We fit out clean rooms for electronics plants, and the ceilings need their own source of filtered air.
We want a stainless fan filter unit that draws air from the space above the ceiling and blows it down clean and even.

1. Volume: 2,000 units a year. Factory cost: at most 400 US dollars, with filter and mains cord.
2. It fills one bay of a 1200 x 600 mm ceiling grid: footprint 1175 x 575 mm, within 1 mm. It seals on the grid's ledge. Height is at most 320 mm from the ledge to the highest point.
3. It uses the H14 filter size that our stores hold: 1170 x 570 x 69 mm, with a plain frame. Fitters change the filter from above the ceiling with hand tools.
4. Mean air speed at a clean filter is about 0.45 m/s in normal use, with higher steps up to at least 0.65 m/s, chosen at the unit.
5. Supply is 220 V, 50 Hz, through a detachable cord with a C13 connector. It draws at most 350 W. Touchable metal is earthed, with at most 0.1 ohm to the earth pin.
6. Mass is at most 28 kg with the cord. Two people carry it, but the grip at either end must hold the whole unit, lying flat or hanging.
7. A 12 mm test finger must not pass into the fan.
8. It runs day and night in air of 0 to 35 °C. The outside is wiped with alcohol. No silicone anywhere in the air path.
9. The maker is a sheet-metal works that assembles by hand. Tooling for the whole unit may cost at most 80,000 dollars.

# The design

**What the air and the fitters ask**

1. Flow. Between its frame walls the filter measures 1.142 x 0.542 = 0.62 m². The brief's 0.65 m/s needs 0.40 m³/s. I aim the top step at 0.75 m/s, or 0.46 m³/s, against an estimated 240 Pa, still to be tested.

2. Lifting. The unit comes to 27.0 kg, or 265 N. Each handle is designed for 300 N, pulled upward or along the unit.

**Getting 240 Pa out of a shallow box**

3. One backward-curved radial wheel, 380 mm across and 75 mm between its discs, turns at 1350 rpm. Its tip speed is π x 0.38 x 22.5 = 27 m/s, so ½ρu² is about 430 Pa, and 240 Pa is a little over half of that. A plain axial wheel of the same size gives roughly a quarter, about 110 Pa, and loses.

4. The motor sits inside the wheel, its outer shell turning. It is 85 mm high. Hung wholly below the wheel's back plate it would reach 47 mm lower and make the unit 328 mm high, over the limit. As built, the unit is 281 mm from the free lower gasket to the top of the control box.

5. The motor is an induction type with a tapped winding, a 6 µF capacitor and a four-position rotary switch. It draws 300 W at the top step. An electronically commutated motor would draw less, but its electronics work against the 400 dollar aim and the 350 W limit doesn't need them.

6. The inlet cone's throat dips 4.9 mm into the wheel's eye with a 2.5 mm running gap. Its 5.5 mm holes on M4 screws let it be centred.

**Turning a fast jet into an even downflow**

7. Air leaves the wheel through π x 0.38 x 0.075 = 0.09 m², so at 5 m/s outward, about seven times the face speed. With nothing between wheel and filter, it would strike the side walls 93 mm away and fall on the filter's edges. A solid deck therefore covers the middle. Two curved guides lead the air to the ends, where it passes perforated baffles and turns back under the deck.

8. At the top step, each half of the deck's 0.634 m length is fed through the 49 mm gap below it, at about 0.75 x 0.317 / 0.049 = 4.9 m/s, or 14 Pa. That is small against the filter's own drop, estimated at over 110 Pa, so the filter should even the flow.

9. Deck and baffles are trays with upturned rims, riveted into one floor. With a deck of 0.91 mm steel, its lowest mode is estimated at 30 Hz, or 27 Hz if the edges only hinge, against 22.5 Hz for the fan. The deck is 1.21 mm aluminium: 70 x 1.21³ / (200 x 0.91³) gives its flat sheet 82% of the steel deck's bending stiffness. Its rims bend on edge and keep 70 x 1.21 / (200 x 0.91) = 47%. Its mass is 46%, so the estimate should hold. At 0.91 mm it would keep only 35%, with the same guides to carry. This is to be tested.

**A mirror housing without weld seams**

10. Top and long sides are one folded sheet of 304, 0.91 mm thick. A welded box would need its seams ground and polished by hand. A drawn tub of this size would probably use up the tooling budget alone.

11. The end panels stand 24 mm in from the ends with their flanges outward. Rivets go in from outside, and the filter clamps hang in the recess without passing the 1175 mm footprint.

12. Four hat ribs stiffen the top. Ribs and motor support are out of sight, so they are galvanised steel, for price. Deck, baffles, guides, handle plates and wheel are aluminium 5052, for mass: a deck of 0.91 mm steel would add 1.5 kg, and steel baffles about 1 kg.

**Holding a plain filter frame**

13. Stock filters have no holes, so four hook clamps reach 5 mm under the frame, each drawn up by one M4 screw from above. The upper gasket is squeezed 1.7 of 5 mm. Resting the housing on the filter would seal too, but the filter would drop off when the unit is carried.

14. Gasket force and a filter of about 6 kg give (270 + 59) / 4 = 82 N a clamp. The frame loads the hook at most 6.5 mm from the screw's line. Across the screw's hole, the clamp's weakest section, that is 82 x 6.5 / 7.5 mm³ = 71 MPa, well below the yield of 304.

15. The lower gasket keeps unfiltered air out of the room. The unit's weight puts 265 N on 0.041 m², about 6.5 kPa, which should squeeze the soft foam by a third.

**Hands, fingers and earth**

16. Each glass-filled nylon handle is screwed into a 4 mm aluminium angle riveted to the end panel. The handle's 300 N is only 13% over the weight, and equipment grips are commonly proved at four times it, or 1,060 N. Pulled along the unit, 40 mm from the plate, that bends the angle, across its two nut holes, at 1,060 x 40 / 354 = 120 MPa. At 2.28 mm the same section would see 42,400 / 115 = 369 MPa, over its yield of about 190 MPa, and the pair would save only 0.2 kg.

17. The guard's rings leave 10 mm gaps. The widest opening, beside the centre, passes 10.9 mm.

18. Earth runs from the inlet to a stud on the housing. Motor and control box have studs of their own, and toothed washers on bare pads earth cone and guard.

**Made at 2,000 a year**

- Laser and press brake: housing, end panels, seats, clamps, ribs, deck, motor support, handle plates, guides and control box. They need no tools of their own, and all folds in 0.91 mm sheet share one 1 mm radius. The guides are also rolled, and the wheel's back plate is only laser cut.
- Turret punch and brake: baffles, with 518 equal holes each.
- Press tools: inlet cone and shroud, drawn with generous radii, and 18,000 blades a year, staked by tabs into two discs.
- Wire bending and resistance welding: guard.
- Extrusion: one hollow section for all four filter rails. Injection moulding: handles and frame corners, with draft and cored walls.
- Dispensing: potting resin and sealant. Die cutting: foam gaskets.
- Bought: motor, switch, capacitor, inlet, cord, pleated paper, face meshes and fasteners.

**Order of assembly**

1. Press in the clinch nuts, weld on the side seats, fit earth studs and gland, and rivet in the ribs.
2. Rivet deck, motor support, baffles and guides into one floor. Slide it in from an open end, then rivet and screw it.
3. Stake the wheel, screw it to the motor and balance both together. Lower them through the 396 mm top opening and screw the motor from below.
4. Fit handle plates and handles. Run a bead of silicone-free polyurethane, push in the end panels wet and rivet them.
5. Fit cone and guard. Wire the control box standing on its end wall, then tip it shut.
6. Build, pot, gasket and scan the filter. Clamp it on and test the unit.

**Check against the brief**

- Cost: not costed. The tapped motor, folded housing and galvanised inner parts serve it, but parts and labour must be priced against the 400 dollars before release.
- Footprint: met, 1175 x 575 mm, if the clamps are pushed in against the frame before they are tightened; their open slots also let them stand out. Height: met, 281 mm with the cord unrolled. Seal on the ledge: to be tested.
- Filter size: met, with 1.6 mm play at each side and 1.2 mm at each clamp. Changing it from above: to be tested. The price of clamping from above is that the housing, about 21 kg, must be lifted off.
- Air speed: to be tested; estimates are 0.45, 0.6 and 0.75 m/s. Evenness: to be measured across the filter's face at each step.
- Supply: met, with a 220 V, 50 Hz motor and a detachable C13 cord. Power: met, 300 W by the motor's rating. Earth path: missed at the filter's side rails and lower mesh, which sit in plastic and resin and must be bonded to the clamped end rails; elsewhere to be tested. A filter from the stores without such bonds would bring the miss back.
- Mass: not shown yet; the estimate is 27.0 kg against 28. The aluminium deck costs more, but weighs 1.3 kg; one of steel weighs 2.8 kg and would bring the unit to 28.5 kg. Still to be weighed, as the masses of motor and filter are estimates.
- Whole unit on one grip: missed, as only the handle plate is worked out above for four times the weight. Once the rest is too, the grip is to be tested at that load.
- Test finger: met, 10.9 mm.
- Continuous running at 0 to 35 °C: to be tested; the motor has sealed bearings and a thermal cut-out. Wiping with alcohol: to be tested. Silicone: to be tested for the bought parts; seals, potting and gaskets are polyurethane.
- Tooling: not costed. Cone, shroud, blades, rails, handles, corners and gaskets need tools of their own, whose quotes must be added up against the 80,000 dollars before any is ordered.

**To do next**

The model below doesn't have these changes yet, and both hold up its release.

1. Grips: work out handles, screws, rivets and the 0.91 mm top and end panels for 1,060 N, and strengthen what falls short.
2. Filter: add the bonds and measure them to the earth pin, then do the same measurement with a filter from the stores.

design.py (build123d, millimetres) builds the pieces and their assembly, and ends with product, the parts list, where each made piece names the folder of its shop programs. Its other words: bodies: what moves as one, the first standing still; joins: how the copies of a body hold; joints: a tree, each at 0 in the pose drawn; holds_by: the pair that keeps a setting, or hand, or load; flexible: thin and springy; order: each copy with the way it comes from, and how far; show: about six seconds of the product at work; set: formed after fitting; in_place: wound, tied or threaded where it sits; yearly: how many are made in a year; spec: the ratings, loads, sizes and flows of such a product; turn: leaves its place by turning; harnesses: wires and cables with their ends, holds and runs, cut to length. Part 1 of 2:

FILE: design.py
"""Stainless fan filter unit, 1175 x 575, with an H14 filter and a three-speed fan.

The pieces are laid out as in the ceiling: x across, y along, z up from the housing's top."""
from math import acos, atan2, cos, degrees, hypot, radians, sin, sqrt

from build123d import *


# Sheet and holes
SHEET, BEND_R = 0.91, 1
HEAVY, HEAVY_R = 1.52, 1.6
SETBACK = SHEET + BEND_R
RIVET_D, RIVET_HOLE = 3.2, 3.4  # closed-end blind rivets 3.2 x 8, longer through the handle plates, drawn solid as set and listed by their grip
CLEAR = {3: 3.4, 4: 4.5, 5: 5.5, 6: 6.6}
CLINCH_HOLE = {3: 4.2, 4: 5.4, 5: 6.4, 6: 8.7}
CLINCH_NUT = {3: (6.3, 1.5, 0.77), 4: (7.9, 2, 0.77), 5: (8.7, 2, 0.77), 6: (11, 4, 0.9)}  # across, high, shank
LOCK_D, LOCK_T = {3: 6, 4: 8, 5: 10, 6: 11}, {3: 0.4, 4: 0.5, 5: 0.6, 6: 0.7}  # DIN 6798 washers, drawn without their teeth

# Housing
LENGTH, WIDTH = 1175, 575
BODY_W, DEPTH, SKIRT = 567, 157, 16
INSIDE = BODY_W / 2 - SHEET  # what goes between the walls is bent to this size +0/-0.4
END_FLANGE, LIP, SEAT_LAP, SEAM, BEAD, BEAD_T = 24, 20, 17, 0.3, 5, 1.8
PANEL_Y, SEAT_END = LENGTH / 2 - END_FLANGE, 584  # the end panels stand back from the ends, flanges outward
END_RIVET_Y = LENGTH / 2 - 9
END_RIVETS_X, CLAMPS_X = (-270, -90, 0, 90, 270), (-180, 180)
END_RIVETS_Z = [-12 - 46 * k for k in range(4)]
RIBS_Y, RIB_ROWS = (-470, -278, 278, 470), 41
RIB_RIVETS_X = [134.5 * k for k in range(-2, 3)]
RIB_L, RIB_W, RIB_CROWN, RIB_H = 556, 54, 24, 11
OPENING_D = 396

# Fan deck: it runs furthest along the side that each guide blows along.
# Deck and baffles are trays, riveted rim to rim from one end panel to the other: their lowest mode is estimated at 27 to 30 Hz, the fan's top speed is 22.5
DECK_RIVET_Z = -102
DECK_RIVETS_Y = [80 + 71 * k for k in range(5)] + [-74 - 56 * k for k in range(4)]
DECK_Z, DECK_FLANGE, DECK_LONG, DECK_SHORT, DECK_HOLE = -112.3, 19, 378, 256, 100
DECK_T, DECK_R = 1.21, 1.25
DECK_BACK = DECK_T + DECK_R
DECK_TOP, DECK_HALF = DECK_Z + DECK_T, INSIDE - SETBACK
DECK_SLANT = degrees(atan2(DECK_LONG - DECK_SHORT, 2 * DECK_HALF))
RIM_TOP, RIM_GAP, RIM_RIVETS_X = -87, 8, [128 * k for k in range(-2, 3)]
SUPPORT_SCREWS_Y = (-45, 0, 45)
SUPPORT_Z, SUPPORT_L, SUPPORT_W, SUPPORT_LIP, SUPPORT_TAB = -138, 550, 124, 20, 112
SUPPORT_RIVETS = [(x, y) for x in range(-250, 251, 100) for y in (-73, 73)]
GUIDE_X, GUIDE_Y, GUIDE_R, GUIDE_END, GUIDE_H, FOOT_L, FOOT_W = -265, -210, 220, 40, 107, 34, 16
GUIDE_RIVETS = [p for s in (8, 26) for p in ((GUIDE_X + GUIDE_R + GUIDE_END - s, GUIDE_Y + 9), (GUIDE_X + 9, GUIDE_Y + GUIDE_R + GUIDE_END - s))]
RIM_RIVET_Y, RIM_RIVET_Z = 528, -95
BAFFLE_END, BAFFLE_OFFSET = PANEL_Y - SETBACK, 2 * SETBACK / cos(radians(DECK_SLANT))
VENT_Y, VENT_D, VENT_PITCH, VENT_ROW, VENT_MARGIN = 549, 12, 16, 14, 18

# Fan: clockwise from above. 950, 1150 and 1350 rpm give about 0.45, 0.6 and 0.75 m/s at a clean filter; the last takes 240 Pa and 185 W
MOTOR_D, MOTOR_TOP, MOTOR_RIBS = 114, -53, 8
STATOR_D, STATOR_H, MOTOR_PCD, ROTOR_FLANGE_D, ROTOR_FLANGE_H, ROTOR_PCD = 80, 76, 58, 146, 7, 130
WHEEL_Z, WHEEL_D, BACK_T, BLADE_T, BLADES, BLADE_H = -100, 380, 1.9, 1.21, 9, 75
BLADE_IN, BLADE_OUT, BLADE_R, BLADE_CENTRE = 127, 188, 190, 87  # blade angles of 22 and 27 degrees
TAB_W, TAB_PLAY, TAB_HEAD, TAB_SPREAD, TABS_AT = 8, 0.15, 0.8, 0.6, (0.16, 0.4, 0.64, 0.88)
EYE_GAP, EYE_BEND, EYE_H, HUB_PLAY = 2.5, 14, 23, 0.2
WEIGHT_L, WEIGHT_H, WEIGHT_T, WEIGHTS_AT = 10, 12, 0.5, [(1, 10), (5, 65)]  # balance clips, in two planes: blade and height as the balancer finds them
SHROUD_Z = WHEEL_Z + BACK_T + BLADE_H

# Inlet cone and guard
CONE_D, CONE_FOOT_D, CONE_TOP_D, CONE_H, CONE_R, CONE_PCD, CONE_SCREWS = 459, 402, 308, 33, 4, 430, 8
THROAT_D, BELL_R, THROAT_Z = 222, 20, -5
EYE_D = THROAT_D + 2 * (SHEET + EYE_GAP)
RINGS_D = [33 + 24 * k for k in range(10)]
RING_WIRE, SPOKE_WIRE, LOOP_R, LOOP_NECK, LOOP_TURN, GUARD_PCD = 2, 3.3, 4.7, 60, 290, 282  # an eye floats 1 each way on its M4 screw
EYE_WASHER_D, EYE_WASHER_T = 12, 1
VEE_R = SPOKE_WIRE / 2 / (sqrt(2) - 1)  # the two vees touch in the middle

# Handles
HANDLE_Y, HANDLE_L, HANDLE_W, HANDLE_H, HANDLE_SHOULDER, HANDLE_BAR, HANDLE_PITCH, HANDLE_SLOT = 545, 107, 20, 42, 39, 9, 94, 13
HANDLE_WALL, HANDLE_FLOOR, GRIP_R, SLEEVE_D, WASHER_T, DRAFT = 3, 4, 2, 8, 1.6, 1  # a steel sleeve in each foot takes the screw's preload
PLATE_L, PLATE_LEG, PLATE_T, PLATE_R, PLATE_RIVETS = 150, 80, 4, 6, [(x, z) for x in (-60, 60) for z in (-20, -70)]
NOSE_Y, PLATE_GRIP = RIBS_Y[-1] + RIB_W / 2 + 1, SHEET + PLATE_T
HANDLE_GAP = HANDLE_PITCH - HANDLE_SLOT - 2 * HANDLE_WALL

# Control box
BOX_X, BOX_Y, BOX_W, BOX_L, BOX_H, BOX_FLANGE = -148, 368, 110, 148, 46, 16
BOX_SCREWS = [(x * (BOX_W / 2 + 9), y * 58) for x in (-1, 1) for y in (-1, 1)]
INLET_Y, INLET_Z, INLET_PITCH, INLET_BODY, INLET_FLANGE = -39, 24, 40, (31, 27), 2.5  # IEC 60320 C14 with fuse drawer
SWITCH_Y, SWITCH_Z, SWITCH_STEP, SPEEDS, BUSH_D, PEG_AT = -38, 21, 30, 3, 10, (0, -10)
TICK_R, TICK_L, TICK_ANGLES = 15, 5, [(SPEEDS / 2 - k) * SWITCH_STEP for k in range(SPEEDS + 1)]  # off, low, middle, high
BLOCK_AT, BLOCK_WAYS, BLOCK_PITCH, BLOCK_SCREWS_X = (BOX_X - 12, BOX_Y + 2), 6, 10, (-20, 20)
CAPACITOR_AT, GLAND_D = (BOX_X + 38, BOX_Y + 66), 16
STUDS_AT, BOX_STUD, STUD_D = [(BOX_X - 18, BOX_Y - 56), (BOX_X - 42, BOX_Y + 60), (BOX_X + 24, BOX_Y - 56)], (-6, 34), 4  # one stud for each earth lug
LEAD_X, LEAD_Z, LEAD_D, LEAD_SLOT = -9.5 * VENT_PITCH, -125, 7, 30  # the motor's lead is laid into its support through a slot in the deck
GLAND_AT, GROMMET_HOLE = (LEAD_X, VENT_Y - 9 * VENT_ROW), VENT_D  # it rises through a vent, straight into the gland
CLIPS_Y, CLIP_REACH, CLIP_R = (100, 210, 320), 11, 4.7
NUT_H, LUG_T = 3.2, 0.8  # each earth stud is a screw with lock washer, nut, lug, lock washer and nut
LUG_Z = SHEET + LOCK_T[STUD_D] + NUT_H

CORD_D, HANK_TURNS, HANK_R = 6, 3, 22
HANK_LEFT, HANK_RIGHT, HANK_WAIST = [(-100, 1), (-100, 56)], [(120, 62), (120, 5)], [(45, 26)]
TIES_X, TIE_WIRE, TIE_Z = (-26, 26), 1.6, HANDLE_H - 0.4
CONNECTOR_AT, PLUG_AT, PLUG_H = (0, 69), (70, 27), 23

# Filter: the standard 1170 x 570 x 69 cell
FILTER_L, FILTER_W, FILTER_H, RAIL_W = 1170, 570, 69, 14
RAIL_WALL = 1.2  # a wall of 1.0 doesn't come through the die
RAIL_LIP, LIP_NOTCH = 7, 7.3
TONGUE_L, CORNER_WALL, GLUE_GAP, CORNER_DRAFT = 18, 1.6, 0.15, 0.5
PLEATS, PLEAT_H, PAPER, POTTING = 315, 50, 0.4, 4  # the pack's edges stand 3 deep in the resin; it is drawn up to the resin's face
MESH_T, MESH_CELL, MESH_STRAND = 0.6, (44, 22), 1.5
GASKET_W, GASKET_T, GASKET_INSET = 12, 5, 1  # soft foam: the unit's weight, 6.5 kPa on it, squeezes it by a third
SQUEEZE = 1.7  # the upper gasket is drawn at its free height, so far into its seat
FILTER_TOP = -DEPTH - SHEET - GASKET_T + SQUEEZE
FILTER_Z = FILTER_TOP - FILTER_H / 2
CLEAR_L, CLEAR_W = FILTER_L - 2 * RAIL_W, FILTER_W - 2 * RAIL_W
TROUGH_H = FILTER_H - 2 * (RAIL_WALL + MESH_T)

# Filter clamps, two at each end: a screw from the top draws the hook up under the plain frame, until the tab seats and the gasket has its squeeze.
# Slackened two turns, a clamp hangs by its screw, slides out of its slot and comes up between the units of a ceiling; the housing then lifts off
CLAMP_W, CLAMP_T, CLAMP_R, CLAMP_HOOK, CLAMP_TAB, CLAMP_PLAY = 36, 1.21, 1.25, 5, 7, 1.5
GASKET_X, GASKET_Y = (FILTER_W - GASKET_W) / 2 - GASKET_INSET, (FILTER_L - GASKET_W) / 2 - GASKET_INSET - CLAMP_HOOK

BASE = (Align.CENTER, Align.CENTER, Align.MIN)
HANGING = (Align.CENTER, Align.CENTER, Align.MAX)
STANDING = Pos(0, 0, LENGTH / 2) * Plane.YZ.location
FLIP = Rot(180, 0, 0)


def twice(places):
    """The places, and the same half a turn round the fan."""
    return [Rot(0, 0, turn) * place for turn in (0, 180) for place in places]


def ring_of(pcd, count, z=0, start=0):
    return [Rot(0, 0, start + 360 * k / count) * Pos(pcd / 2, 0, z) for k in range(count)]


def on_side(y, z):
    return Pos(-BODY_W / 2, y, z) * Rot(0, -90, 0)


def on_panel(x, z):
    return Pos(x, PANEL_Y + SHEET, z) * Rot(-90, 0, 0)


def deck_edge(x):
    return (DECK_LONG + DECK_SHORT) / 2 - (DECK_LONG - DECK_SHORT) / 2 * x / DECK_HALF


# Places of fasteners: on the face under the head, z outward
plate_rivets = twice([on_panel(x, z) for x, z in PLATE_RIVETS])
panel_rivets = twice([on_panel(x, RIM_RIVET_Z) for x in RIM_RIVETS_X])
end_rivets = twice([Pos(x, END_RIVET_Y) for x in END_RIVETS_X] + [on_side(y, z) for y in (-END_RIVET_Y, END_RIVET_Y) for z in END_RIVETS_Z])
rib_rivets = [Pos(x, y) for rib in RIBS_Y for y in (rib - RIB_ROWS / 2, rib + RIB_ROWS / 2) for x in RIB_RIVETS_X]
deck_rivets = twice([on_side(y, DECK_RIVET_Z) for y in DECK_RIVETS_Y])
rim_rivets = twice([on_side(y, RIM_RIVET_Z) for y in (-RIM_RIVET_Y, RIM_RIVET_Y)])
guide_rivets = twice([Pos(x, y, DECK_TOP + SHEET) for x, y in GUIDE_RIVETS])
baffle_rivets = twice([Pos(0, deck_edge(0)) * Rot(0, 0, -DECK_SLANT) * Pos(x, SETBACK + SHEET, RIM_RIVET_Z) * Rot(-90, 0, 0) for x in RIM_RIVETS_X])
support_rivets = [Pos(x, y, DECK_TOP) for x, y in SUPPORT_RIVETS]
rivets = rib_rivets + rim_rivets + end_rivets + panel_rivets
floor_rivets = baffle_rivets + guide_rivets + deck_rivets  # these go through the thicker deck
support_screws = twice([on_side(y, DECK_RIVET_Z) for y in SUPPORT_SCREWS_Y])
motor_screws = [place * FLIP for place in ring_of(MOTOR_PCD, 4, SUPPORT_Z - HEAVY, 45)]
impeller_screws = ring_of(ROTOR_PCD, 4, WHEEL_Z + BACK_T)
cone_screws = ring_of(CONE_PCD, CONE_SCREWS, SHEET)
guard_eyes = ring_of(GUARD_PCD, 4, CONE_H, 45)
box_screws = [Pos(BOX_X + x, BOX_Y + y, SHEET) for x, y in BOX_SCREWS]
handle_feet = twice([Pos(side * HANDLE_PITCH / 2, HANDLE_Y) for side in (-1, 1)])
block_feet = [Pos(*BLOCK_AT) * Pos(x, 0) for x in BLOCK_SCREWS_X]
clip_feet = [Pos(LEAD_X + CLIP_REACH, y, DECK_Z) * FLIP for y in CLIPS_Y]
clamp_places = twice([Pos(x, 0) for x in CLAMPS_X])
clamp_screws = [place * Pos(0, END_RIVET_Y) for place in clamp_places]
wall_grommet = Pos(LEAD_X, (SUPPORT_W + HEAVY) / 2, LEAD_Z) * Rot(-90, 0, 0)
BOX = Pos(BOX_X, BOX_Y)
INLET = Plane((-BOX_W / 2, INLET_Y, INLET_Z), (0, -1, 0), (-1, 0, 0)).location
SWITCH = Plane((BOX_W / 2, SWITCH_Y, SWITCH_Z), (0, 1, 0), (1, 0, 0)).location
BOND = Pos(BOX_W / 2, *BOX_STUD) * Rot(0, -90, 0)
inlet_ears = [INLET * Pos(side * INLET_PITCH / 2, 0) for side in (-1, 1)]


def band(points, t, radius):
    """The section of a sheet whose middle follows the points."""
    with BuildSketch() as section:
        with BuildLine():
            FilletPolyline(*points, radius=radius)
        trace(line_width=t)
    return section.sketch


def folded(plane, points, length, t=SHEET, r=BEND_R):
    """A strip folded along the points, half its length to each side of the plane."""
    with BuildPart() as strip:
        with BuildSketch(plane):
            add(band(points, t, r + t / 2))
        extrude(amount=length / 2, both=True)
    return strip.part


def both_sides(*points):
    return [(-u, v) for u, v in reversed(points)] + list(points)


def pierce(places, d):
    """Holes through the sheets that lie at these places."""
    with Locations(*places):
        Cylinder(d / 2, 4 * HEAVY, mode=Mode.SUBTRACT)


def rim(a, b, z, t=SHEET, r=BEND_R):
    """A tray's edge from a to b, turned up; the tray lies to the left, its underside at z."""
    a, b, up, reach = Vector(a), Vector(b), Vector(0, 0, 1), r + t / 2
    points = [(-SETBACK, z + t / 2), (reach, z + t / 2), (reach, RIM_TOP)]
    return folded(Plane((a + b) / 2, (b - a).cross(up), a - b), points, (b - a).length - 2 * RIM_GAP, t, r)


def clamp_slots():
    with BuildPart() as slots:
        with BuildSketch(), Locations(*clamp_screws), Locations((0, END_FLANGE / 2 - CLAMP_PLAY)):
            SlotCenterToCenter(END_FLANGE, CLEAR[4], rotation=90)
        extrude(amount=-3 * SHEET)
    return slots.part


def make_housing():
    x, z = (BODY_W - SHEET) / 2, SHEET / 2 - DEPTH
    with BuildPart() as housing:
        add(folded(Plane.XZ, both_sides((x, -SHEET / 2), (x, z), (BODY_W / 2 - LIP, z)), LENGTH))
        pierce([Pos()], OPENING_D)
        pierce(rib_rivets + deck_rivets + rim_rivets + end_rivets, RIVET_HOLE)
        add(clamp_slots(), mode=Mode.SUBTRACT)
        pierce(support_screws, CLEAR[5])
        pierce(cone_screws + box_screws + [CAPACITOR_AT], CLINCH_HOLE[4])
        pierce(handle_feet, CLEAR[6])
        pierce(block_feet, CLINCH_HOLE[3])
        pierce(STUDS_AT, CLEAR[STUD_D])
        pierce([GLAND_AT], GLAND_D + 0.5)
    return housing.part


def make_end_panel():
    """Its lower flange lies level with the side seats, and seats the gasket's end."""
    y, edge = PANEL_Y + SHEET / 2, LENGTH / 2
    top, bottom, middle = -1.5 * SHEET, -DEPTH - SHEET / 2, -DEPTH / 2
    with BuildPart() as panel:
        add(folded(Plane.YZ, [(edge, top), (y, top), (y, SETBACK - DEPTH)], 2 * DECK_HALF))
        add(folded(Plane.YZ, [(y, middle), (y, bottom), (SEAT_END, bottom)], BODY_W - 2 * (LIP + SEAM)))
        add(folded(Plane.XY.offset(middle - SHEET / 2), both_sides((INSIDE - SHEET / 2, y), (INSIDE - SHEET / 2, edge)), DEPTH - SHEET - 2 * SETBACK))
        pierce(end_rivets + panel_rivets + plate_rivets, RIVET_HOLE)
        add(clamp_slots(), mode=Mode.SUBTRACT)
    return panel.part


def make_end_seal():
    """A bead gunned just inside the housing's open end. The panel is pushed into it wet, so that it shuts the laps and the corner reliefs."""
    with BuildPart() as seal:
        with BuildSketch(Plane.XZ.offset(-PANEL_Y - SHEET)):
            with Locations((0, -DEPTH / 2)):
                RectangleRounded(2 * INSIDE, DEPTH - 2 * SHEET, BEND_R)
                Rectangle(2 * (INSIDE - BEAD), DEPTH - 2 * (SHEET + BEAD), mode=Mode.SUBTRACT)
            with Locations((0, SHEET - DEPTH)):
                Rectangle(BODY_W - 2 * LIP, 2 * SHEET)
                Rectangle(BODY_W - 2 * (LIP + BEAD), 4 * BEAD, mode=Mode.SUBTRACT)
        extrude(amount=SHEET + BEAD_T)
        add([make_end_panel(), make_handle_plate()], mode=Mode.SUBTRACT)
    return seal.part


def make_lip_seal():
    """A bead along the side seat's inner edge, struck flush: it shuts the spot-welded lap and the joints to the end panels' flanges."""
    with BuildPart() as seal, Locations((BODY_W / 2 - SEAT_LAP, 0, -DEPTH)):
        Box(LIP + SEAM - SEAT_LAP, 2 * SEAT_END, SHEET, align=(Align.MAX, Align.CENTER, Align.MAX))
    return seal.part


def make_handle_plate():
    """An angle that leads a handle's load into the end panel."""
    y, z = PANEL_Y - PLATE_T / 2, -SHEET - PLATE_T / 2
    with BuildPart() as plate:
        add(folded(Plane.YZ, [(NOSE_Y, z), (y, z), (y, -PLATE_LEG)], PLATE_L, PLATE_T, PLATE_R))
        pierce([place * Pos(0, 0, -SHEET - PLATE_T / 2) for place in plate_rivets], RIVET_HOLE)
        pierce([place * Pos(0, 0, -SHEET - PLATE_T / 2) for place in handle_feet], CLINCH_HOLE[6])
    return plate.part


def make_top_rib():
    flange, crown = -SHEET / 2, SHEET / 2 - RIB_H
    with BuildPart() as rib:
        add(folded(Plane.YZ, both_sides((RIB_CROWN / 2, crown), (RIB_CROWN / 2, flange), (RIB_W / 2, flange)), RIB_L))
        pierce([(x, side * RIB_ROWS / 2) for x in RIB_RIVETS_X for side in (-1, 1)], RIVET_HOLE)
    return rib.part


def make_side_seat():
    """The gasket's seat, and the skirt that gives the FFU footprint of 1175 x 575."""
    x, z = (WIDTH - SHEET) / 2, -DEPTH - SHEET / 2
    with BuildPart() as seat:
        add(folded(Plane.XZ, [(BODY_W / 2 - SEAT_LAP, z), (x, z), (x, -DEPTH - SKIRT)], LENGTH))
    return seat.part


def make_filter_clamp():
    y, tab, hook = FILTER_L / 2 + CLAMP_R + CLAMP_T / 2, -2 * SHEET - CLAMP_T / 2, FILTER_TOP - FILTER_H - CLAMP_T / 2
    with BuildPart() as clamp:
        add(folded(Plane.YZ, [(END_RIVET_Y - CLAMP_TAB, tab), (y, tab), (y, hook), (FILTER_L / 2 - CLAMP_HOOK, hook)], CLAMP_W, CLAMP_T, CLAMP_R))
        pierce([(0, END_RIVET_Y, tab)], CLINCH_HOLE[4])
    return clamp.part


def make_fan_deck():
    x, z, notch = DECK_T / 2 - INSIDE, DECK_Z + DECK_T / 2, SUPPORT_TAB / 2 + 2
    half, inset = INSIDE - DECK_BACK, (DECK_BACK - SETBACK) / cos(radians(DECK_SLANT))  # its wider bends start further in
    long, short = deck_edge(-half) - inset, deck_edge(half) - inset
    with BuildPart() as deck:
        with BuildSketch(Plane.XY.offset(DECK_Z)):
            Polygon((-half, long), (-half, -short), (half, -long), (half, short), align=None)
            with PolarLocations(DECK_HALF, 2):  # the support's tabs come up through these
                RectangleRounded(8, 2 * notch, 1, mode=Mode.SUBTRACT)
            Circle(DECK_HOLE / 2, mode=Mode.SUBTRACT)
            with Locations((LEAD_X / 2, 0)):
                SlotCenterToCenter(-LEAD_X, LEAD_SLOT, mode=Mode.SUBTRACT)
        extrude(amount=DECK_T)
        cross_rim = rim((half, short), (-half, long), DECK_Z, DECK_T, DECK_R)
        with PolarLocations(0, 2):
            add(cross_rim)
        for a, b in ((notch, long), (-short, -notch)):
            flange = folded(Plane.XZ.offset(-(a + b) / 2), [(0, z), (x, z), (x, DECK_Z + DECK_FLANGE)], b - a, DECK_T, DECK_R)
            with PolarLocations(0, 2):
                add(flange.split(Plane.YZ.offset(-half), Keep.BOTTOM))
        pierce(deck_rivets + baffle_rivets + guide_rivets + support_rivets, RIVET_HOLE)
        pierce(clip_feet, CLINCH_HOLE[4])
    return deck.part


def make_motor_support():
    web, lip, y, x = SUPPORT_Z - HEAVY / 2, DECK_Z - HEAVY / 2, SUPPORT_W / 2, INSIDE - HEAVY / 2
    with BuildPart() as support:
        add(folded(Plane.YZ, both_sides((y, web), (y, lip), (y + SUPPORT_LIP, lip)), SUPPORT_L, HEAVY, HEAVY_R))
        add(folded(Plane.XZ, both_sides((x, web), (x, DECK_Z + DECK_FLANGE)), SUPPORT_TAB, HEAVY, HEAVY_R))
        pierce(support_rivets, RIVET_HOLE)
        pierce(support_screws, CLINCH_HOLE[5])
        pierce(motor_screws, CLEAR[6])
        pierce([wall_grommet], GROMMET_HOLE)
    return support.part


def make_air_guide():
    x, y, z = GUIDE_X + GUIDE_R + GUIDE_END, GUIDE_Y + GUIDE_R + GUIDE_END, SHEET / 2
    with BuildPart() as guide:
        with BuildSketch(Plane.XY.offset(SETBACK)):
            add(band([(x, GUIDE_Y), (GUIDE_X, GUIDE_Y), (GUIDE_X, y)], SHEET, GUIDE_R))
        extrude(amount=GUIDE_H - SETBACK)
        add(folded(Plane.YZ.offset(x - FOOT_L / 2), [(GUIDE_Y, FOOT_W), (GUIDE_Y, z), (GUIDE_Y + FOOT_W, z)], FOOT_L))
        add(folded(Plane.XZ.offset(FOOT_L / 2 - y), [(GUIDE_X, FOOT_W), (GUIDE_X, z), (GUIDE_X + FOOT_W, z)], FOOT_L))
        pierce(GUIDE_RIVETS, RIVET_HOLE)
    return guide.part


def vent_rows():
    """The baffle's staggered holes, row by row."""
    across = int((DECK_HALF - VENT_MARGIN) / VENT_PITCH)
    rows = [[((k + j % 2 / 2) * VENT_PITCH, y) for k in range(-across, across + 1 - j % 2)] for j, y in enumerate(range(VENT_Y, DECK_SHORT, -VENT_ROW))]
    return [kept for row in rows if (kept := [(x, y) for x, y in row if y > deck_edge(x) + BAFFLE_OFFSET + VENT_D])]


def make_baffle(vents=True):
    outline = [(-DECK_HALF, BAFFLE_END), (-DECK_HALF, DECK_LONG + BAFFLE_OFFSET), (DECK_HALF, DECK_SHORT + BAFFLE_OFFSET), (DECK_HALF, BAFFLE_END)]
    with BuildPart() as baffle:
        with BuildSketch(Plane.XY.offset(DECK_TOP)):
            Polygon(*outline, align=None)
        extrude(amount=SHEET)
        for a, b in zip(outline, outline[1:] + outline[:1]):
            add(rim(a, b, DECK_TOP))
        pierce(rim_rivets + baffle_rivets + panel_rivets, RIVET_HOLE)
        if vents:
            pierce([(x, y, DECK_TOP) for row in vent_rows() for x, y in row], VENT_D)
    return baffle.part


def blade_angle(r):
    """Where the blade's arc reaches the radius r, as an angle about the arc's own centre."""
    return -degrees(acos((r * r - BLADE_R ** 2 - BLADE_CENTRE ** 2) / (2 * BLADE_R * BLADE_CENTRE)))


BLADE_FROM, BLADE_ARC = blade_angle(BLADE_IN), blade_angle(BLADE_OUT) - blade_angle(BLADE_IN)
blade_places = [place * Rot(0, 0, BLADE_FROM) for place in ring_of(2 * BLADE_CENTRE, BLADES)]
tab_places = [Rot(0, 0, BLADE_ARC * share) * Pos(BLADE_R, 0) for share in TABS_AT]
slot_places = [blade * tab for blade in blade_places for tab in tab_places]
SLOT = (BLADE_T + 2 * TAB_PLAY, TAB_W + 2 * TAB_PLAY)
STAKE = (BLADE_T + 2 * TAB_SPREAD, TAB_W + TAB_SPREAD)
TAB_SPARE = TAB_HEAD * STAKE[0] * STAKE[1] / (BLADE_T * TAB_W)


def make_blade(staked=True):
    spare, tab_arc = 0 if staked else TAB_SPARE, degrees(TAB_W / BLADE_R)
    with BuildPart() as blade:
        with BuildSketch(Plane.XZ), Locations((BLADE_R, BLADE_H / 2)):
            Rectangle(BLADE_T, BLADE_H)
        revolve(revolution_arc=BLADE_ARC)
        for share in TABS_AT:
            with BuildSketch(Plane.XZ.rotated((0, 0, BLADE_ARC * share - tab_arc / 2))), Locations((BLADE_R, (BLADE_H + BLADE_T - BACK_T) / 2)):
                Rectangle(BLADE_T, BACK_T + BLADE_H + BLADE_T + 2 * spare)
            revolve(revolution_arc=tab_arc)
        if staked:
            with Locations(*tab_places), Locations((0, 0, -BACK_T - TAB_HEAD), (0, 0, BLADE_H + BLADE_T)):
                Box(*STAKE, TAB_HEAD, align=BASE)
    return blade.part


def make_back_plate():
    with BuildPart() as plate:
        with BuildSketch():
            Circle(WHEEL_D / 2)
            Circle(MOTOR_D / 2 + HUB_PLAY, mode=Mode.SUBTRACT)
            with Locations(*slot_places):
                Rectangle(*SLOT, mode=Mode.SUBTRACT)
        extrude(amount=BACK_T)
        pierce(ring_of(ROTOR_PCD, 4), CLEAR[5])
    return plate.part


# Middle lines of the two round shells, from the rim to the throat, and the radii at their corners
SHROUD_LINE = [(WHEEL_D / 2, BLADE_T / 2), ((EYE_D + BLADE_T) / 2, BLADE_T / 2), ((EYE_D + BLADE_T) / 2, EYE_H)]
CONE_LINE = [(CONE_D / 2, SHEET / 2), (CONE_FOOT_D / 2, SHEET / 2), (CONE_TOP_D / 2, CONE_H - SHEET / 2),
             ((THROAT_D + SHEET) / 2, CONE_H - SHEET / 2), ((THROAT_D + SHEET) / 2, THROAT_Z)]
SHROUD_RADII, CONE_RADII = [EYE_BEND], [CONE_R, CONE_R, BELL_R]


def make_shroud():
    with BuildPart() as shroud:
        with BuildSketch(Plane.XZ):
            add(band(SHROUD_LINE, BLADE_T, SHROUD_RADII))
        revolve()
        with Locations(*slot_places):
            Box(*SLOT, 4 * BLADE_T, mode=Mode.SUBTRACT)
    return shroud.part


def make_inlet_cone():
    with BuildPart() as cone:
        with BuildSketch(Plane.XZ):
            add(band(CONE_LINE, SHEET, CONE_RADII))
        revolve()
        pierce(cone_screws, CLEAR[5])  # the play lets the bell mouth be centred in the shroud
        pierce(guard_eyes, CLINCH_HOLE[4])
    return cone.part


def make_guard_ring(d):
    with BuildPart() as ring:
        Torus(d / 2, RING_WIRE / 2)
    return ring.part


SPOKE_REACH = GUARD_PCD / 2 - 2 * LOOP_R * sin(radians(LOOP_NECK))


def spoke_path():
    """A vee with an eye at each end; two of them make the cross."""
    with BuildLine() as path:
        FilletPolyline((SPOKE_REACH, 0), (0, 0), (0, SPOKE_REACH), radius=VEE_R)
        for leg, hand in ((Vector(1, 0), 1), (Vector(0, 1), -1)):
            neck = JernArc(leg * SPOKE_REACH, leg, LOOP_R, -hand * LOOP_NECK)
            JernArc(neck @ 1, neck % 1, LOOP_R, hand * LOOP_TURN)
    return path.wire()


def make_guard_spoke():
    path = spoke_path()
    with BuildPart() as spoke:
        with BuildSketch(path ^ 0):
            Circle(SPOKE_WIRE / 2)
        sweep(path=path)
    return spoke.part


def arch(length, shoulder, crown, r):
    """The handle's outline from the side: leaning legs under a bowed top."""
    x = length / 2 - shoulder * sin(radians(DRAFT))
    with BuildSketch() as outline:
        with BuildLine():
            Polyline((-x, shoulder), (-length / 2, 0), (length / 2, 0), (x, shoulder))
            ThreePointArc((x, shoulder), (0, crown), (-x, shoulder))
        make_face()
        fillet(outline.vertices().group_by(Axis.Y)[-1], r)
    return outline.sketch


def finger_room(margin=0):
    """The opening under the grip, with a margin round it, and the channel that cores the grip out."""
    with BuildPart() as room:
        with BuildSketch(Plane.XZ):
            add(arch(HANDLE_GAP, HANDLE_SHOULDER - 1.5, HANDLE_H - HANDLE_WALL, 2))
        extrude(amount=HANDLE_W, both=True)
        with BuildSketch():
            Rectangle(HANDLE_L, HANDLE_W - 2 * HANDLE_WALL)
        extrude(amount=HANDLE_H, taper=DRAFT, mode=Mode.INTERSECT)
        with BuildSketch(Plane.XZ):
            add(arch(HANDLE_GAP + 2 * margin, HANDLE_SHOULDER - HANDLE_BAR + margin, HANDLE_H - HANDLE_BAR + margin, 8 + margin))
        extrude(amount=HANDLE_W, both=True)
    return room.part


def make_handle():
    with BuildPart() as handle:
        with BuildSketch(Plane.XZ):
            add(arch(HANDLE_L, HANDLE_SHOULDER, HANDLE_H, 3))
        extrude(amount=HANDLE_W, both=True)
        with BuildSketch():
            Rectangle(2 * HANDLE_L, HANDLE_W)
        extrude(amount=2 * HANDLE_H, taper=DRAFT, mode=Mode.INTERSECT)
        fillet([e for e in handle.edges() if abs(e.center().Y) > 1 and e.center().Z > 1], 1.5)
        add(finger_room(), mode=Mode.SUBTRACT)
        fillet([e for e in handle.edges(Select.LAST) if abs(e.center().Y) > HANDLE_W / 2 - 1 and e.center().Z > 1], GRIP_R)
        with BuildSketch(Plane.XY.offset(HANDLE_FLOOR)), GridLocations(HANDLE_PITCH + HANDLE_SLOT, 0, 2, 1):
            RectangleRounded(2 * HANDLE_SLOT, HANDLE_SLOT, 1.5)
        extrude(amount=HANDLE_H, taper=-DRAFT, mode=Mode.SUBTRACT)
        with GridLocations(HANDLE_PITCH, 0, 2, 1):
            Hole(SLEEVE_D / 2 + 0.1)
    return handle.part


def make_control_box():
    x, y, z = (BOX_W - SHEET) / 2, (BOX_L - SHEET) / 2, BOX_H - SHEET / 2
    with BuildPart() as box:
        add(folded(Plane.XZ, both_sides((x, z), (x, SHEET / 2), (BOX_W / 2 + BOX_FLANGE, SHEET / 2)), BOX_L - 2 * SETBACK))
        add(folded(Plane.YZ, both_sides((y, z), (y, 0)), BOX_W - 2 * SETBACK))
        with GridLocations(0, 2 * y, 1, 2):  # the end walls widen to shut the corners
            Box(BOX_W, SHEET, BOX_H - SETBACK - 1, align=BASE)
        with Locations(INLET):
            Box(INLET_BODY[0] + 0.4, INLET_BODY[1] + 0.4, 4 * SHEET, mode=Mode.SUBTRACT)
        pierce(inlet_ears + [SWITCH * Pos(*PEG_AT)], CLEAR[3])
        pierce([SWITCH], BUSH_D + 0.3)
        pierce(BOX_SCREWS + [BOND], CLEAR[4])
        with Locations(*[SWITCH * Rot(0, 0, angle) * Pos(0, TICK_R) for angle in TICK_ANGLES]):
            Box(0.2, TICK_L, 0.3, align=HANGING, mode=Mode.SUBTRACT)
    return box.part


def rail_section():
    """Outside face at x = 0. Lips hold the meshes; the hollow takes the corners' tongues."""
    left = (Align.MIN, Align.CENTER)
    with BuildSketch() as section:
        Rectangle(RAIL_W + RAIL_LIP, FILTER_H, align=left)
        with Locations((RAIL_W, 0)):
            Rectangle(RAIL_LIP, FILTER_H - 2 * RAIL_WALL, align=left, mode=Mode.SUBTRACT)
        with Locations((RAIL_WALL, 0)):
            Rectangle(RAIL_W - 2 * RAIL_WALL, FILTER_H - 2 * RAIL_WALL, align=left, mode=Mode.SUBTRACT)
    return section.sketch


def make_side_rail(length=CLEAR_L):
    with BuildPart() as rail:
        with BuildSketch(Plane.YZ):
            add(rail_section())
        extrude(amount=length / 2, both=True)
    return rail.part


def make_end_rail():
    with BuildPart() as rail:
        add(make_side_rail(CLEAR_W))
        with Locations((0, RAIL_W + RAIL_LIP)), GridLocations(CLEAR_W, 0, 2, 1):
            Box(2 * LIP_NOTCH, 2 * RAIL_LIP, FILTER_H, mode=Mode.SUBTRACT)
    return rail.part


TONGUE_W, TONGUE_H = RAIL_W - 2 * (RAIL_WALL + GLUE_GAP), FILTER_H - 2 * (RAIL_WALL + GLUE_GAP)


def corner_pockets():
    """They core the post through one tongue, and the other tongue from its side; all open inside the rails."""
    pitch = (TONGUE_H - CORNER_WALL) / 2
    with BuildPart() as pockets:
        for mouth, y, width, back in ((RAIL_W / 2 + TONGUE_L, 0, TONGUE_W, RAIL_W / 2 - RAIL_WALL), (TONGUE_W / 2, (RAIL_W + TONGUE_L - CORNER_WALL) / 2, TONGUE_L + CORNER_WALL, TONGUE_W / 2)):
            with BuildSketch(Plane.YZ.offset(mouth)), Locations((y, 0)), GridLocations(0, pitch, 1, 2):
                RectangleRounded(width - 2 * CORNER_WALL, pitch - CORNER_WALL, 1)
            extrude(amount=mouth + back - CORNER_WALL, dir=(-1, 0, 0), taper=CORNER_DRAFT)
    return pockets.part


def make_frame_corner():
    """Drawn from its mould along x: both gasket faces are closed, and both rails butt on square shoulders. Each tongue plugs a rail, glued all round."""
    half = RAIL_W / 2
    with BuildPart() as corner:
        with BuildSketch(Plane.YZ.offset(half)), Locations((half, 0)):
            Rectangle(2 * RAIL_W, FILTER_H)
        extrude(amount=RAIL_W, dir=(-1, 0, 0), taper=CORNER_DRAFT)
        split(bisect_by=Plane.XZ.offset(-half))
        with BuildSketch(Plane.YZ.offset(half)):
            Rectangle(TONGUE_W, TONGUE_H)
        extrude(amount=TONGUE_L, taper=CORNER_DRAFT)
        with BuildSketch(Plane.YZ.offset(TONGUE_W / 2)):
            Rectangle(half + TONGUE_L, TONGUE_H, align=(Align.MIN, Align.CENTER))
        extrude(amount=TONGUE_W, dir=(-1, 0, 0), taper=CORNER_DRAFT)
        add(corner_pockets(), mode=Mode.SUBTRACT)
    return corner.part


def make_potting(length):
    with BuildPart() as potting:
        Box(length, POTTING, TROUGH_H)
    return potting.part


def stepped_strip(outer, inner):
    """A foam strip along x, of one length in its outer half (+y) and another in its inner. At each corner two such steps are glued into each other."""
    with BuildPart() as strip:
        with BuildSketch():
            Rectangle(outer, GASKET_W / 2, align=(Align.CENTER, Align.MIN))
            Rectangle(inner, GASKET_W / 2, align=(Align.CENTER, Align.MAX))
        extrude(amount=GASKET_T)
    return strip.part


def make_side_gasket():
    return stepped_strip(2 * GASKET_Y + GASKET_W, 2 * GASKET_Y)


def make_end_gasket():
    return stepped_strip(2 * GASKET_X, 2 * GASKET_X - GASKET_W)


# Bought parts

def make_pleat_pack():
    # hot-melt beads that space the pleats are left out
    length = CLEAR_L - 2 * POTTING
    step, crest = length / PLEATS / 2, PLEAT_H / 2
    upper, lower = [], []
    for k in range(2 * PLEATS + 1):
        y, way = k * step - length / 2, 1 if k % 2 else -1
        outer, inner = (upper, lower)[::way]
        outer += [(max(y - PAPER, -length / 2), way * crest), (min(y + PAPER, length / 2), way * crest)]
        inner += [(y, way * (crest - PAPER))]
    with BuildPart() as pack:
        extrude(Plane.YZ.offset(POTTING - CLEAR_W / 2) * Face(Wire.make_polygon(lower + upper[::-1])), CLEAR_W - 2 * POTTING, dir=(1, 0, 0), clean=False)
    return pack.part


def make_face_mesh():
    (a, b), w, l = MESH_CELL, CLEAR_W - 1, CLEAR_L - 1
    clear = (1 - MESH_STRAND * hypot(a, b) / (a * b)) / 2
    diamond = Wire.make_polygon([(a * clear, 0), (0, b * clear), (-a * clear, 0), (0, -b * clear)])
    nx, ny = int(w / a) - 1, int(l / b) - 1
    holes = [Pos(i * a / 2, j * b / 2) * diamond for i in range(-nx, nx + 1) for j in range(-ny, ny + 1) if (i + j) % 2]
    with BuildPart() as mesh:
        add(Solid.extrude(Face(Wire.make_rect(w, l), holes), (0, 0, MESH_T)), clean=False)
    return mesh.part


def turned(*steps, bore=0):
    """Cylinders (diameter, from, to) on one axis."""
    with BuildPart() as part:
        for d, low, high in steps:
            with Locations((0, 0, low)):
                Cylinder(d / 2, high - low, align=BASE)
        if bore:
            Hole(bore / 2)
    return part.part


def make_motor_stator():
    with BuildPart() as stator:
        Cylinder(STATOR_D / 2, STATOR_H, align=BASE)
        with Locations(*ring_of(MOTOR_PCD, 4, 0, 45)):
            Cylinder(3, 14, align=BASE, mode=Mode.SUBTRACT)
    return stator.part


def make_motor_rotor():
    top = MOTOR_TOP - WHEEL_Z
    with BuildPart() as rotor:
        add(turned((ROTOR_FLANGE_D, -ROTOR_FLANGE_H, 0), (MOTOR_D, 0, top)))
        fillet(rotor.edges().sort_by(Axis.Z)[-1], 4)
        with BuildSketch(Plane.XY.offset(top)):
            Circle(47)
            Circle(20, mode=Mode.SUBTRACT)
            with PolarLocations(MOTOR_D / 4, MOTOR_RIBS):
                Rectangle(MOTOR_D / 2, 4, mode=Mode.SUBTRACT)
        extrude(amount=-4, mode=Mode.SUBTRACT)
        add(turned((STATOR_D + 0.6, -ROTOR_FLANGE_H, SUPPORT_Z + STATOR_H + 0.3 - WHEEL_Z), (24, top - 1, top)), mode=Mode.SUBTRACT)
        with Locations(*ring_of(ROTOR_PCD, 4)):
            Hole(2.5)
    return rotor.part


def make_balance_clip():
    """It straddles a blade's leading edge, where the spin drives it further on."""
    with BuildPart() as clip:
        with BuildSketch(Plane.XZ.rotated((0, 0, -degrees(WEIGHT_T / BLADE_R)))), Locations((BLADE_R, 0)):
            Rectangle(BLADE_T + 2 * WEIGHT_T, WEIGHT_H)
        revolve(revolution_arc=degrees(WEIGHT_L / BLADE_R))
        with BuildSketch(Plane.XZ), Locations((BLADE_R, 0)):
            Rectangle(BLADE_T, BLADE_H)
        revolve(revolution_arc=BLADE_ARC, mode=Mode.SUBTRACT)
    return clip.part


def make_screw(d, length, head_d, head_h, key=0):
    """A pan head with a cross recess, or with key a socket cap or button head."""
    with BuildPart() as screw:
        add(turned((d, -length, 0), (head_d, 0, head_h)))
        fillet(screw.edges().sort_by(Axis.Z)[-1], head_h * (0.1 if head_h == d else 0.9 if key else 0.55))
        with BuildSketch(Plane.XY.offset(head_h)):
            if key:
                RegularPolygon(key / 2, 6, major_radius=False)
            else:
                Rectangle(d, d / 4)
                Rectangle(d / 4, d)
        extrude(amount=-0.55 * head_h, mode=Mode.SUBTRACT)
    return screw.part


def make_nut(d, flats, height):
    with BuildPart() as nut:
        with BuildSketch():
            RegularPolygon(flats / 2, 6, major_radius=False)
            Circle(d / 2, mode=Mode.SUBTRACT)
        extrude(amount=height)
    return nut.part


def make_inlet_nut():
    with BuildPart() as nut:
        add([make_nut(3, 5.5, 2.4), turned((5.2, 0, 4), bore=3)])
    return nut.part


def make_clinch_nut(d):
    across, height, shank = CLINCH_NUT[d]
    return turned((CLINCH_HOLE[d], -shank, 0), (across, 0, height), bore=d)


def make_lock_washer(d):
    return turned((LOCK_D[d], 0, LOCK_T[d]), bore=d + 0.3)


def make_rivet(grip):
    with BuildPart() as rivet:
        with BuildSketch(Plane.XZ):
            with BuildLine():
                Polyline((2.8, 0), (RIVET_D / 2, 0), (RIVET_D / 2, -grip), (2.8, -grip))
                RadiusArc((2.8, -grip), (0, -grip - 1.9), 3.1)
                Line((0, -grip - 1.9), (0, 1.9))
                RadiusArc((0, 1.9), (2.8, 0), 3.1)
            make_face()
        revolve()
    return rivet.part


INLET_PINS = {"L": (-7, 3), "N": (7, 3), "PE": (0, 7)}


def make_power_inlet():
    with BuildPart() as inlet:
        with BuildSketch() as flange:
            Polygon((26, 0), (13, 18), (-13, 18), (-26, 0), (-13, -18), (13, -18), align=None)
            fillet(flange.vertices(), 5)
            with GridLocations(INLET_PITCH, 0, 2, 1):
                Circle(CLEAR[3] / 2, mode=Mode.SUBTRACT)
        extrude(amount=INLET_FLANGE)
        Box(*INLET_BODY, 18, align=HANGING)
        with BuildSketch(Plane.XY.offset(INLET_FLANGE)):
            Polygon((12.2, -4), (12.2, 7.5), (7.5, 12.3), (-7.5, 12.3), (-12.2, 7.5), (-12.2, -4), align=None)
        extrude(amount=-17, mode=Mode.SUBTRACT)
        with BuildSketch(Plane.XY.offset(INLET_FLANGE)), Locations((0, -9.5)):  # seam of the fuse drawer
            Rectangle(25, 8)
            Rectangle(24, 7, mode=Mode.SUBTRACT)
        extrude(amount=-1, mode=Mode.SUBTRACT)
        for pin, place in INLET_PINS.items():
            with Locations((*place, -21)):
                Box(2, 4, 21.5 if pin == "PE" else 18.5, align=BASE)  # earth makes first
    return inlet.part


SWITCH_TABS = {"C": (0, -8), "1": (-9, 0), "2": (0, 8), "3": (9, 0)}


def make_speed_switch():
    with BuildPart() as switch:
        add(turned((30, -16, 0), (BUSH_D, 0, 6)))
        add(turned((6.1, -12, 6)), mode=Mode.SUBTRACT)
        with Locations(PEG_AT):  # a peg in the wall keeps it from turning
            Cylinder(1.5, SHEET, align=BASE)
        with Locations((0, 0, -16)), Locations(*SWITCH_TABS.values()):
            Box(4.8, 0.8, 3, align=HANGING)
    return switch.part


def make_switch_shaft():
    with BuildPart() as shaft:
        add(turned((6, -12, 15)))
        with Locations((0, -3, 8)):
            Box(6, 3, 7, align=BASE, mode=Mode.SUBTRACT)
    return shaft.part


def make_knob():
    with BuildPart() as knob:
        with BuildSketch(Plane.XY.offset(6.5)):
            Circle(10)
            with PolarLocations(11, 12, 15):
                Circle(1.8, mode=Mode.SUBTRACT)
            Polygon((-3, 8), (3, 8), (0, 12), align=None)
        extrude(amount=11)
        add(make_switch_shaft(), mode=Mode.SUBTRACT)
    return knob.part


def make_terminal_block():
    with BuildPart() as block:
        Box(BLOCK_WAYS * BLOCK_PITCH - 2, 20, 10, align=BASE)
        with GridLocations(BLOCK_PITCH, 10, BLOCK_WAYS, 2):
            add(turned((5.5, 10, 16), bore=4))
        with Locations(*[(x, 0) for x in BLOCK_SCREWS_X]):
            Hole(CLEAR[3] / 2)
    return block.part


def make_capacitor():
    with BuildPart() as capacitor:
        with Locations((0, -30)):
            Box(22, 47, 32, align=BASE)
        fillet(capacitor.edges().filter_by(Axis.Y), 2)
        with Locations((0, -1)):
            Box(11, 12, 2, align=BASE)
        Hole(CLEAR[4] / 2)
    return capacitor.part


def make_gland():
    with BuildPart() as gland:
        add(turned((GLAND_D, -8, 0), (15.2, 0, 25), (21.2, 5.5, 20), bore=LEAD_D))
        add(make_nut(LEAD_D, 19, 3.5))
    return gland.part


def make_grommet(t):
    return turned((15, -t - 2, -t), (GROMMET_HOLE, -t, 0), (15, 0, 2), bore=LEAD_D + 0.5)


def make_lead_clip():
    with BuildPart() as clip:
        with BuildSketch(Plane.XZ):
            with Locations((-CLIP_REACH, 0)):
                Rectangle(CLIP_REACH + 5, HEAVY, align=Align.MIN)
            with Locations((-CLIP_REACH, CLIP_R)):
                Circle(CLIP_R)
                Circle(LEAD_D / 2, mode=Mode.SUBTRACT)
        extrude(amount=5, both=True)
        Hole(CLEAR[4] / 2)
    return clip.part


def plug_body(length, width):
    """A moulded plug along x, the cord leaving it at x = 0."""
    with BuildPart() as body:
        with BuildSketch():
            Polygon((14, -7), (length - 14, -width / 2), (length, -width / 2), (length, width / 2), (length - 14, width / 2), (14, 7), align=None)
        extrude(amount=PLUG_H / 2, both=True)
        fillet(body.edges(), 2)
        add(turned((9, 0, 14), *[(11, z, z + 2) for z in (1, 5, 9)]), rotation=(0, 90, 0))
    return body.part


def make_cord_connector():
    with BuildPart() as connector:
        add(plug_body(48, 27))
        with BuildSketch(Plane.YZ.offset(48)):  # IEC 60320 C13
            Polygon((11.5, -7.8), (11.5, 3), (7, 7.8), (-7, 7.8), (-11.5, 3), (-11.5, -7.8), align=None)
            with Locations((0, -4.2)), Locations(*INLET_PINS.values()):
                Rectangle(2.5, 5, mode=Mode.SUBTRACT)
        extrude(amount=18)
    return connector.part


def make_mains_plug():
    with BuildPart() as plug:
        add(plug_body(40, 32))
        with BuildSketch(Plane.YZ.offset(40)), Locations((-3, 0)):  # GB 1002, 10 A
            with PolarLocations(7.9, 2, 120, 240):
                Rectangle(1.5, 6.4)
            with Locations((10.3, 0)):
                Rectangle(6.4, 1.5)
        extrude(amount=18)
    return plug.part


def make_twist_tie():
    low, high = HANDLE_H - HANDLE_BAR - 1.6, TIE_Z + CORD_D
    with BuildSketch(Plane.YZ) as loop, Locations((0, (low + high) / 2)):
        RectangleRounded(HANDLE_W - 1 + TIE_WIRE, high - low + TIE_WIRE, TIE_WIRE * 0.6)
    with BuildPart() as tie:
        with BuildSketch(loop.sketch.wire() ^ 0):
            Circle(TIE_WIRE / 2)
        sweep(path=loop.sketch.wire())
    return tie.part


def under(places, depth):
    """Places on the far face of a stack of sheets, z away from it."""
    return [place * Pos(0, 0, -depth) * FLIP for place in places]


def copies(piece, places, lift=0):
    return [place * Pos(0, 0, lift) * piece for place in places]

SPINDLE = BOX * SWITCH * Pos(0, 0, -SHEET)
studs = [Pos(x, y, -SHEET) for x, y in STUDS_AT] + [BOX * BOND]
weights = [blade_places[k - 1] * Pos(0, 0, WHEEL_Z + BACK_T + z) for k, z in WEIGHTS_AT]
m4_nuts = {"Housing-1": under(cone_screws + box_screws, 2 * SHEET) + under([Pos(*CAPACITOR_AT)], SHEET), "Inlet cone-1": under(guard_eyes, SHEET), "Fan deck-1": under(clip_feet, DECK_T),
           **{f"Filter clamp-{k}": under([place], 2 * SHEET + CLAMP_T) for k, place in enumerate(clamp_screws, 1)}}
filter_faces = [Pos(0, 0, FILTER_Z), Pos(0, 0, FILTER_Z) * Rot(0, 180, 0)]
side_rails = twice([Pos(FILTER_W / 2, 0, FILTER_Z) * Rot(0, 0, 90)])
end_rails = twice([Pos(0, -FILTER_L / 2, FILTER_Z)])
corners = twice([Pos(side * (FILTER_W - RAIL_W) / 2, (RAIL_W - FILTER_L) / 2, FILTER_Z) * Rot(0, 0, turn) for side, turn in ((-1, 0), (1, 90))])
CONNECTOR, PLUG = [Pos(x, (PLUG_H - LENGTH) / 2, z) * Rot(-90, 0, turn) for (x, z), turn in ((CONNECTOR_AT, 0), (PLUG_AT, 180))]
TROUGH = Pos(0, RAIL_W + POTTING / 2)

if __name__ == "__main__":
    ring_plane = Pos(0, 0, CONE_H + SPOKE_WIRE + RING_WIRE / 2)
    assembly = Compound(children=[
        Location() * make_housing(),  # Housing-1
        *copies(make_end_panel(), twice([Pos()])),  # End panel
        *copies(make_end_seal(), twice([Pos()])),  # End seal
        *copies(make_lip_seal(), twice([Pos()])),  # Lip seal
        *copies(make_handle_plate(), twice([Pos()])),  # Handle plate
        *copies(make_top_rib(), [Pos(0, y, -SHEET) for y in RIBS_Y]),  # Top rib
        *copies(make_side_seat(), twice([Pos()])),  # Side seat
        *copies(make_filter_clamp(), clamp_places),  # Filter clamp
        Location() * make_fan_deck(),  # Fan deck-1
        Location() * make_motor_support(),  # Motor support-1
        *copies(make_air_guide(), twice([Pos(0, 0, DECK_TOP)])),  # Air guide
        *copies(make_baffle(), twice([Pos()])),  # Baffle
        Pos(0, 0, SUPPORT_Z) * make_motor_stator(),  # Motor stator-1
        Pos(0, 0, WHEEL_Z) * make_motor_rotor(),  # Motor rotor-1
        Pos(0, 0, WHEEL_Z) * make_back_plate(),  # Back plate-1
        *copies(make_blade(), blade_places, WHEEL_Z + BACK_T),  # Impeller blade
        Pos(0, 0, SHROUD_Z) * make_shroud(),  # Shroud-1
        *copies(make_balance_clip(), weights),  # Balance clip
        Location() * make_inlet_cone(),  # Inlet cone-1
        *copies(make_guard_spoke(), twice([Rot(0, 0, 45)]), CONE_H + SPOKE_WIRE / 2),  # Guard spoke
        ring_plane * make_guard_ring(RINGS_D[0]),  # Guard ring 33-1
        ring_plane * make_guard_ring(RINGS_D[1]),  # Guard ring 57-1
        ring_plane * make_guard_ring(RINGS_D[2]),  # Guard ring 81-1
        ring_plane * make_guard_ring(RINGS_D[3]),  # Guard ring 105-1
        ring_plane * make_guard_ring(RINGS_D[4]),  # Guard ring 129-1
        ring_plane * make_guard_ring(RINGS_D[5]),  # Guard ring 153-1
        ring_plane * make_guard_ring(RINGS_D[6]),  # Guard ring 177-1
        ring_plane * make_guard_ring(RINGS_D[7]),  # Guard ring 201-1
        ring_plane * make_guard_ring(RINGS_D[8]),  # Guard ring 225-1
        ring_plane * make_guard_ring(RINGS_D[9]),  # Guard ring 249-1
        *copies(make_handle(), twice([Pos(0, HANDLE_Y)])),  # Handle
        BOX * make_control_box(),  # Control box-1
        BOX * INLET * make_power_inlet(),  # Power inlet-1
        SPINDLE * make_speed_switch(),  # Speed switch-1
        SPINDLE * Rot(0, 0, TICK_ANGLES[0]) * make_switch_shaft(),  # Switch shaft-1
        SPINDLE * Rot(0, 0, TICK_ANGLES[0]) * make_knob(),  # Knob-1
        SPINDLE * Pos(0, 0, SHEET) * make_nut(BUSH_D, 14, 2.5),  # Switch nut-1
        Pos(*BLOCK_AT) * make_terminal_block(),  # Terminal block-1
        Pos(*CAPACITOR_AT) * make_capacitor(),  # Capacitor-1
        Pos(*GLAND_AT) * make_gland(),  # Gland-1
        Pos(*GLAND_AT, -SHEET) * FLIP * make_nut(GLAND_D, 22, 5),  # Gland nut-1
        Pos(*GLAND_AT, DECK_TOP + SHEET) * make_grommet(SHEET),  # Deck grommet-1
        wall_grommet * make_grommet(HEAVY),  # Support grommet-1
        *copies(make_lead_clip(), clip_feet),  # Lead clip
        CONNECTOR * make_cord_connector(),  # Cord connector-1
        PLUG * make_mains_plug(),  # Mains plug-1
        *copies(make_twist_tie(), [Pos(x, -HANDLE_Y) for x in TIES_X]),  # Twist tie
        *copies(make_side_rail(), side_rails),  # Side rail
        *copies(make_end_rail(), end_rails),  # End rail
        *copies(make_frame_corner(), corners),  # Frame corner
        Pos(0, 0, FILTER_Z) * make_pleat_pack(),  # Filter pack-1
        *copies(make_face_mesh(), filter_faces, TROUGH_H / 2),  # Face mesh
        *copies(make_potting(CLEAR_L), [place * TROUGH for place in side_rails]),  # Side potting
        *copies(make_potting(CLEAR_W - 2 * POTTING), [place * TROUGH for place in end_rails]),  # End potting
        *copies(make_side_gasket(), [face * place for face in filter_faces for place in twice([Pos(GASKET_X, 0) * Rot(0, 0, -90)])], FILTER_H / 2),  # Side gasket
        *copies(make_end_gasket(), [face * place for face in filter_faces for place in twice([Pos(0, GASKET_Y)])], FILTER_H / 2),  # End gasket
        *copies(make_rivet(2 * SHEET), rivets),  # Rivet
        *copies(make_rivet(SHEET + DECK_T), floor_rivets),  # Deck rivet
        *copies(make_rivet(DECK_T + HEAVY), support_rivets),  # Long rivet
        *copies(make_rivet(PLATE_GRIP), plate_rivets),  # Plate rivet
        *copies(make_clinch_nut(3), under(block_feet, SHEET)),  # Clinch nut M3
        *copies(make_clinch_nut(4), sum(m4_nuts.values(), [])),  # Clinch nut M4
        *copies(make_clinch_nut(5), under(support_screws, SHEET + HEAVY)),  # Clinch nut M5
        *copies(make_clinch_nut(6), under(handle_feet, PLATE_GRIP)),  # Clinch nut M6
        *copies(make_lock_washer(4), cone_screws),  # Cone washer
        *copies(make_screw(4, 6, 8, 3.1), cone_screws, LOCK_T[4]),  # Cone screw
        *copies(turned((EYE_WASHER_D, 0, EYE_WASHER_T), bore=4.3), guard_eyes, SPOKE_WIRE),  # Eye washer
        *copies(make_lock_washer(4), guard_eyes, SPOKE_WIRE + EYE_WASHER_T),  # Guard washer
        *copies(make_screw(4, 10, 8, 3.1), guard_eyes, SPOKE_WIRE + EYE_WASHER_T + LOCK_T[4]),  # Guard screw
        *copies(make_lock_washer(4), box_screws),  # Box washer
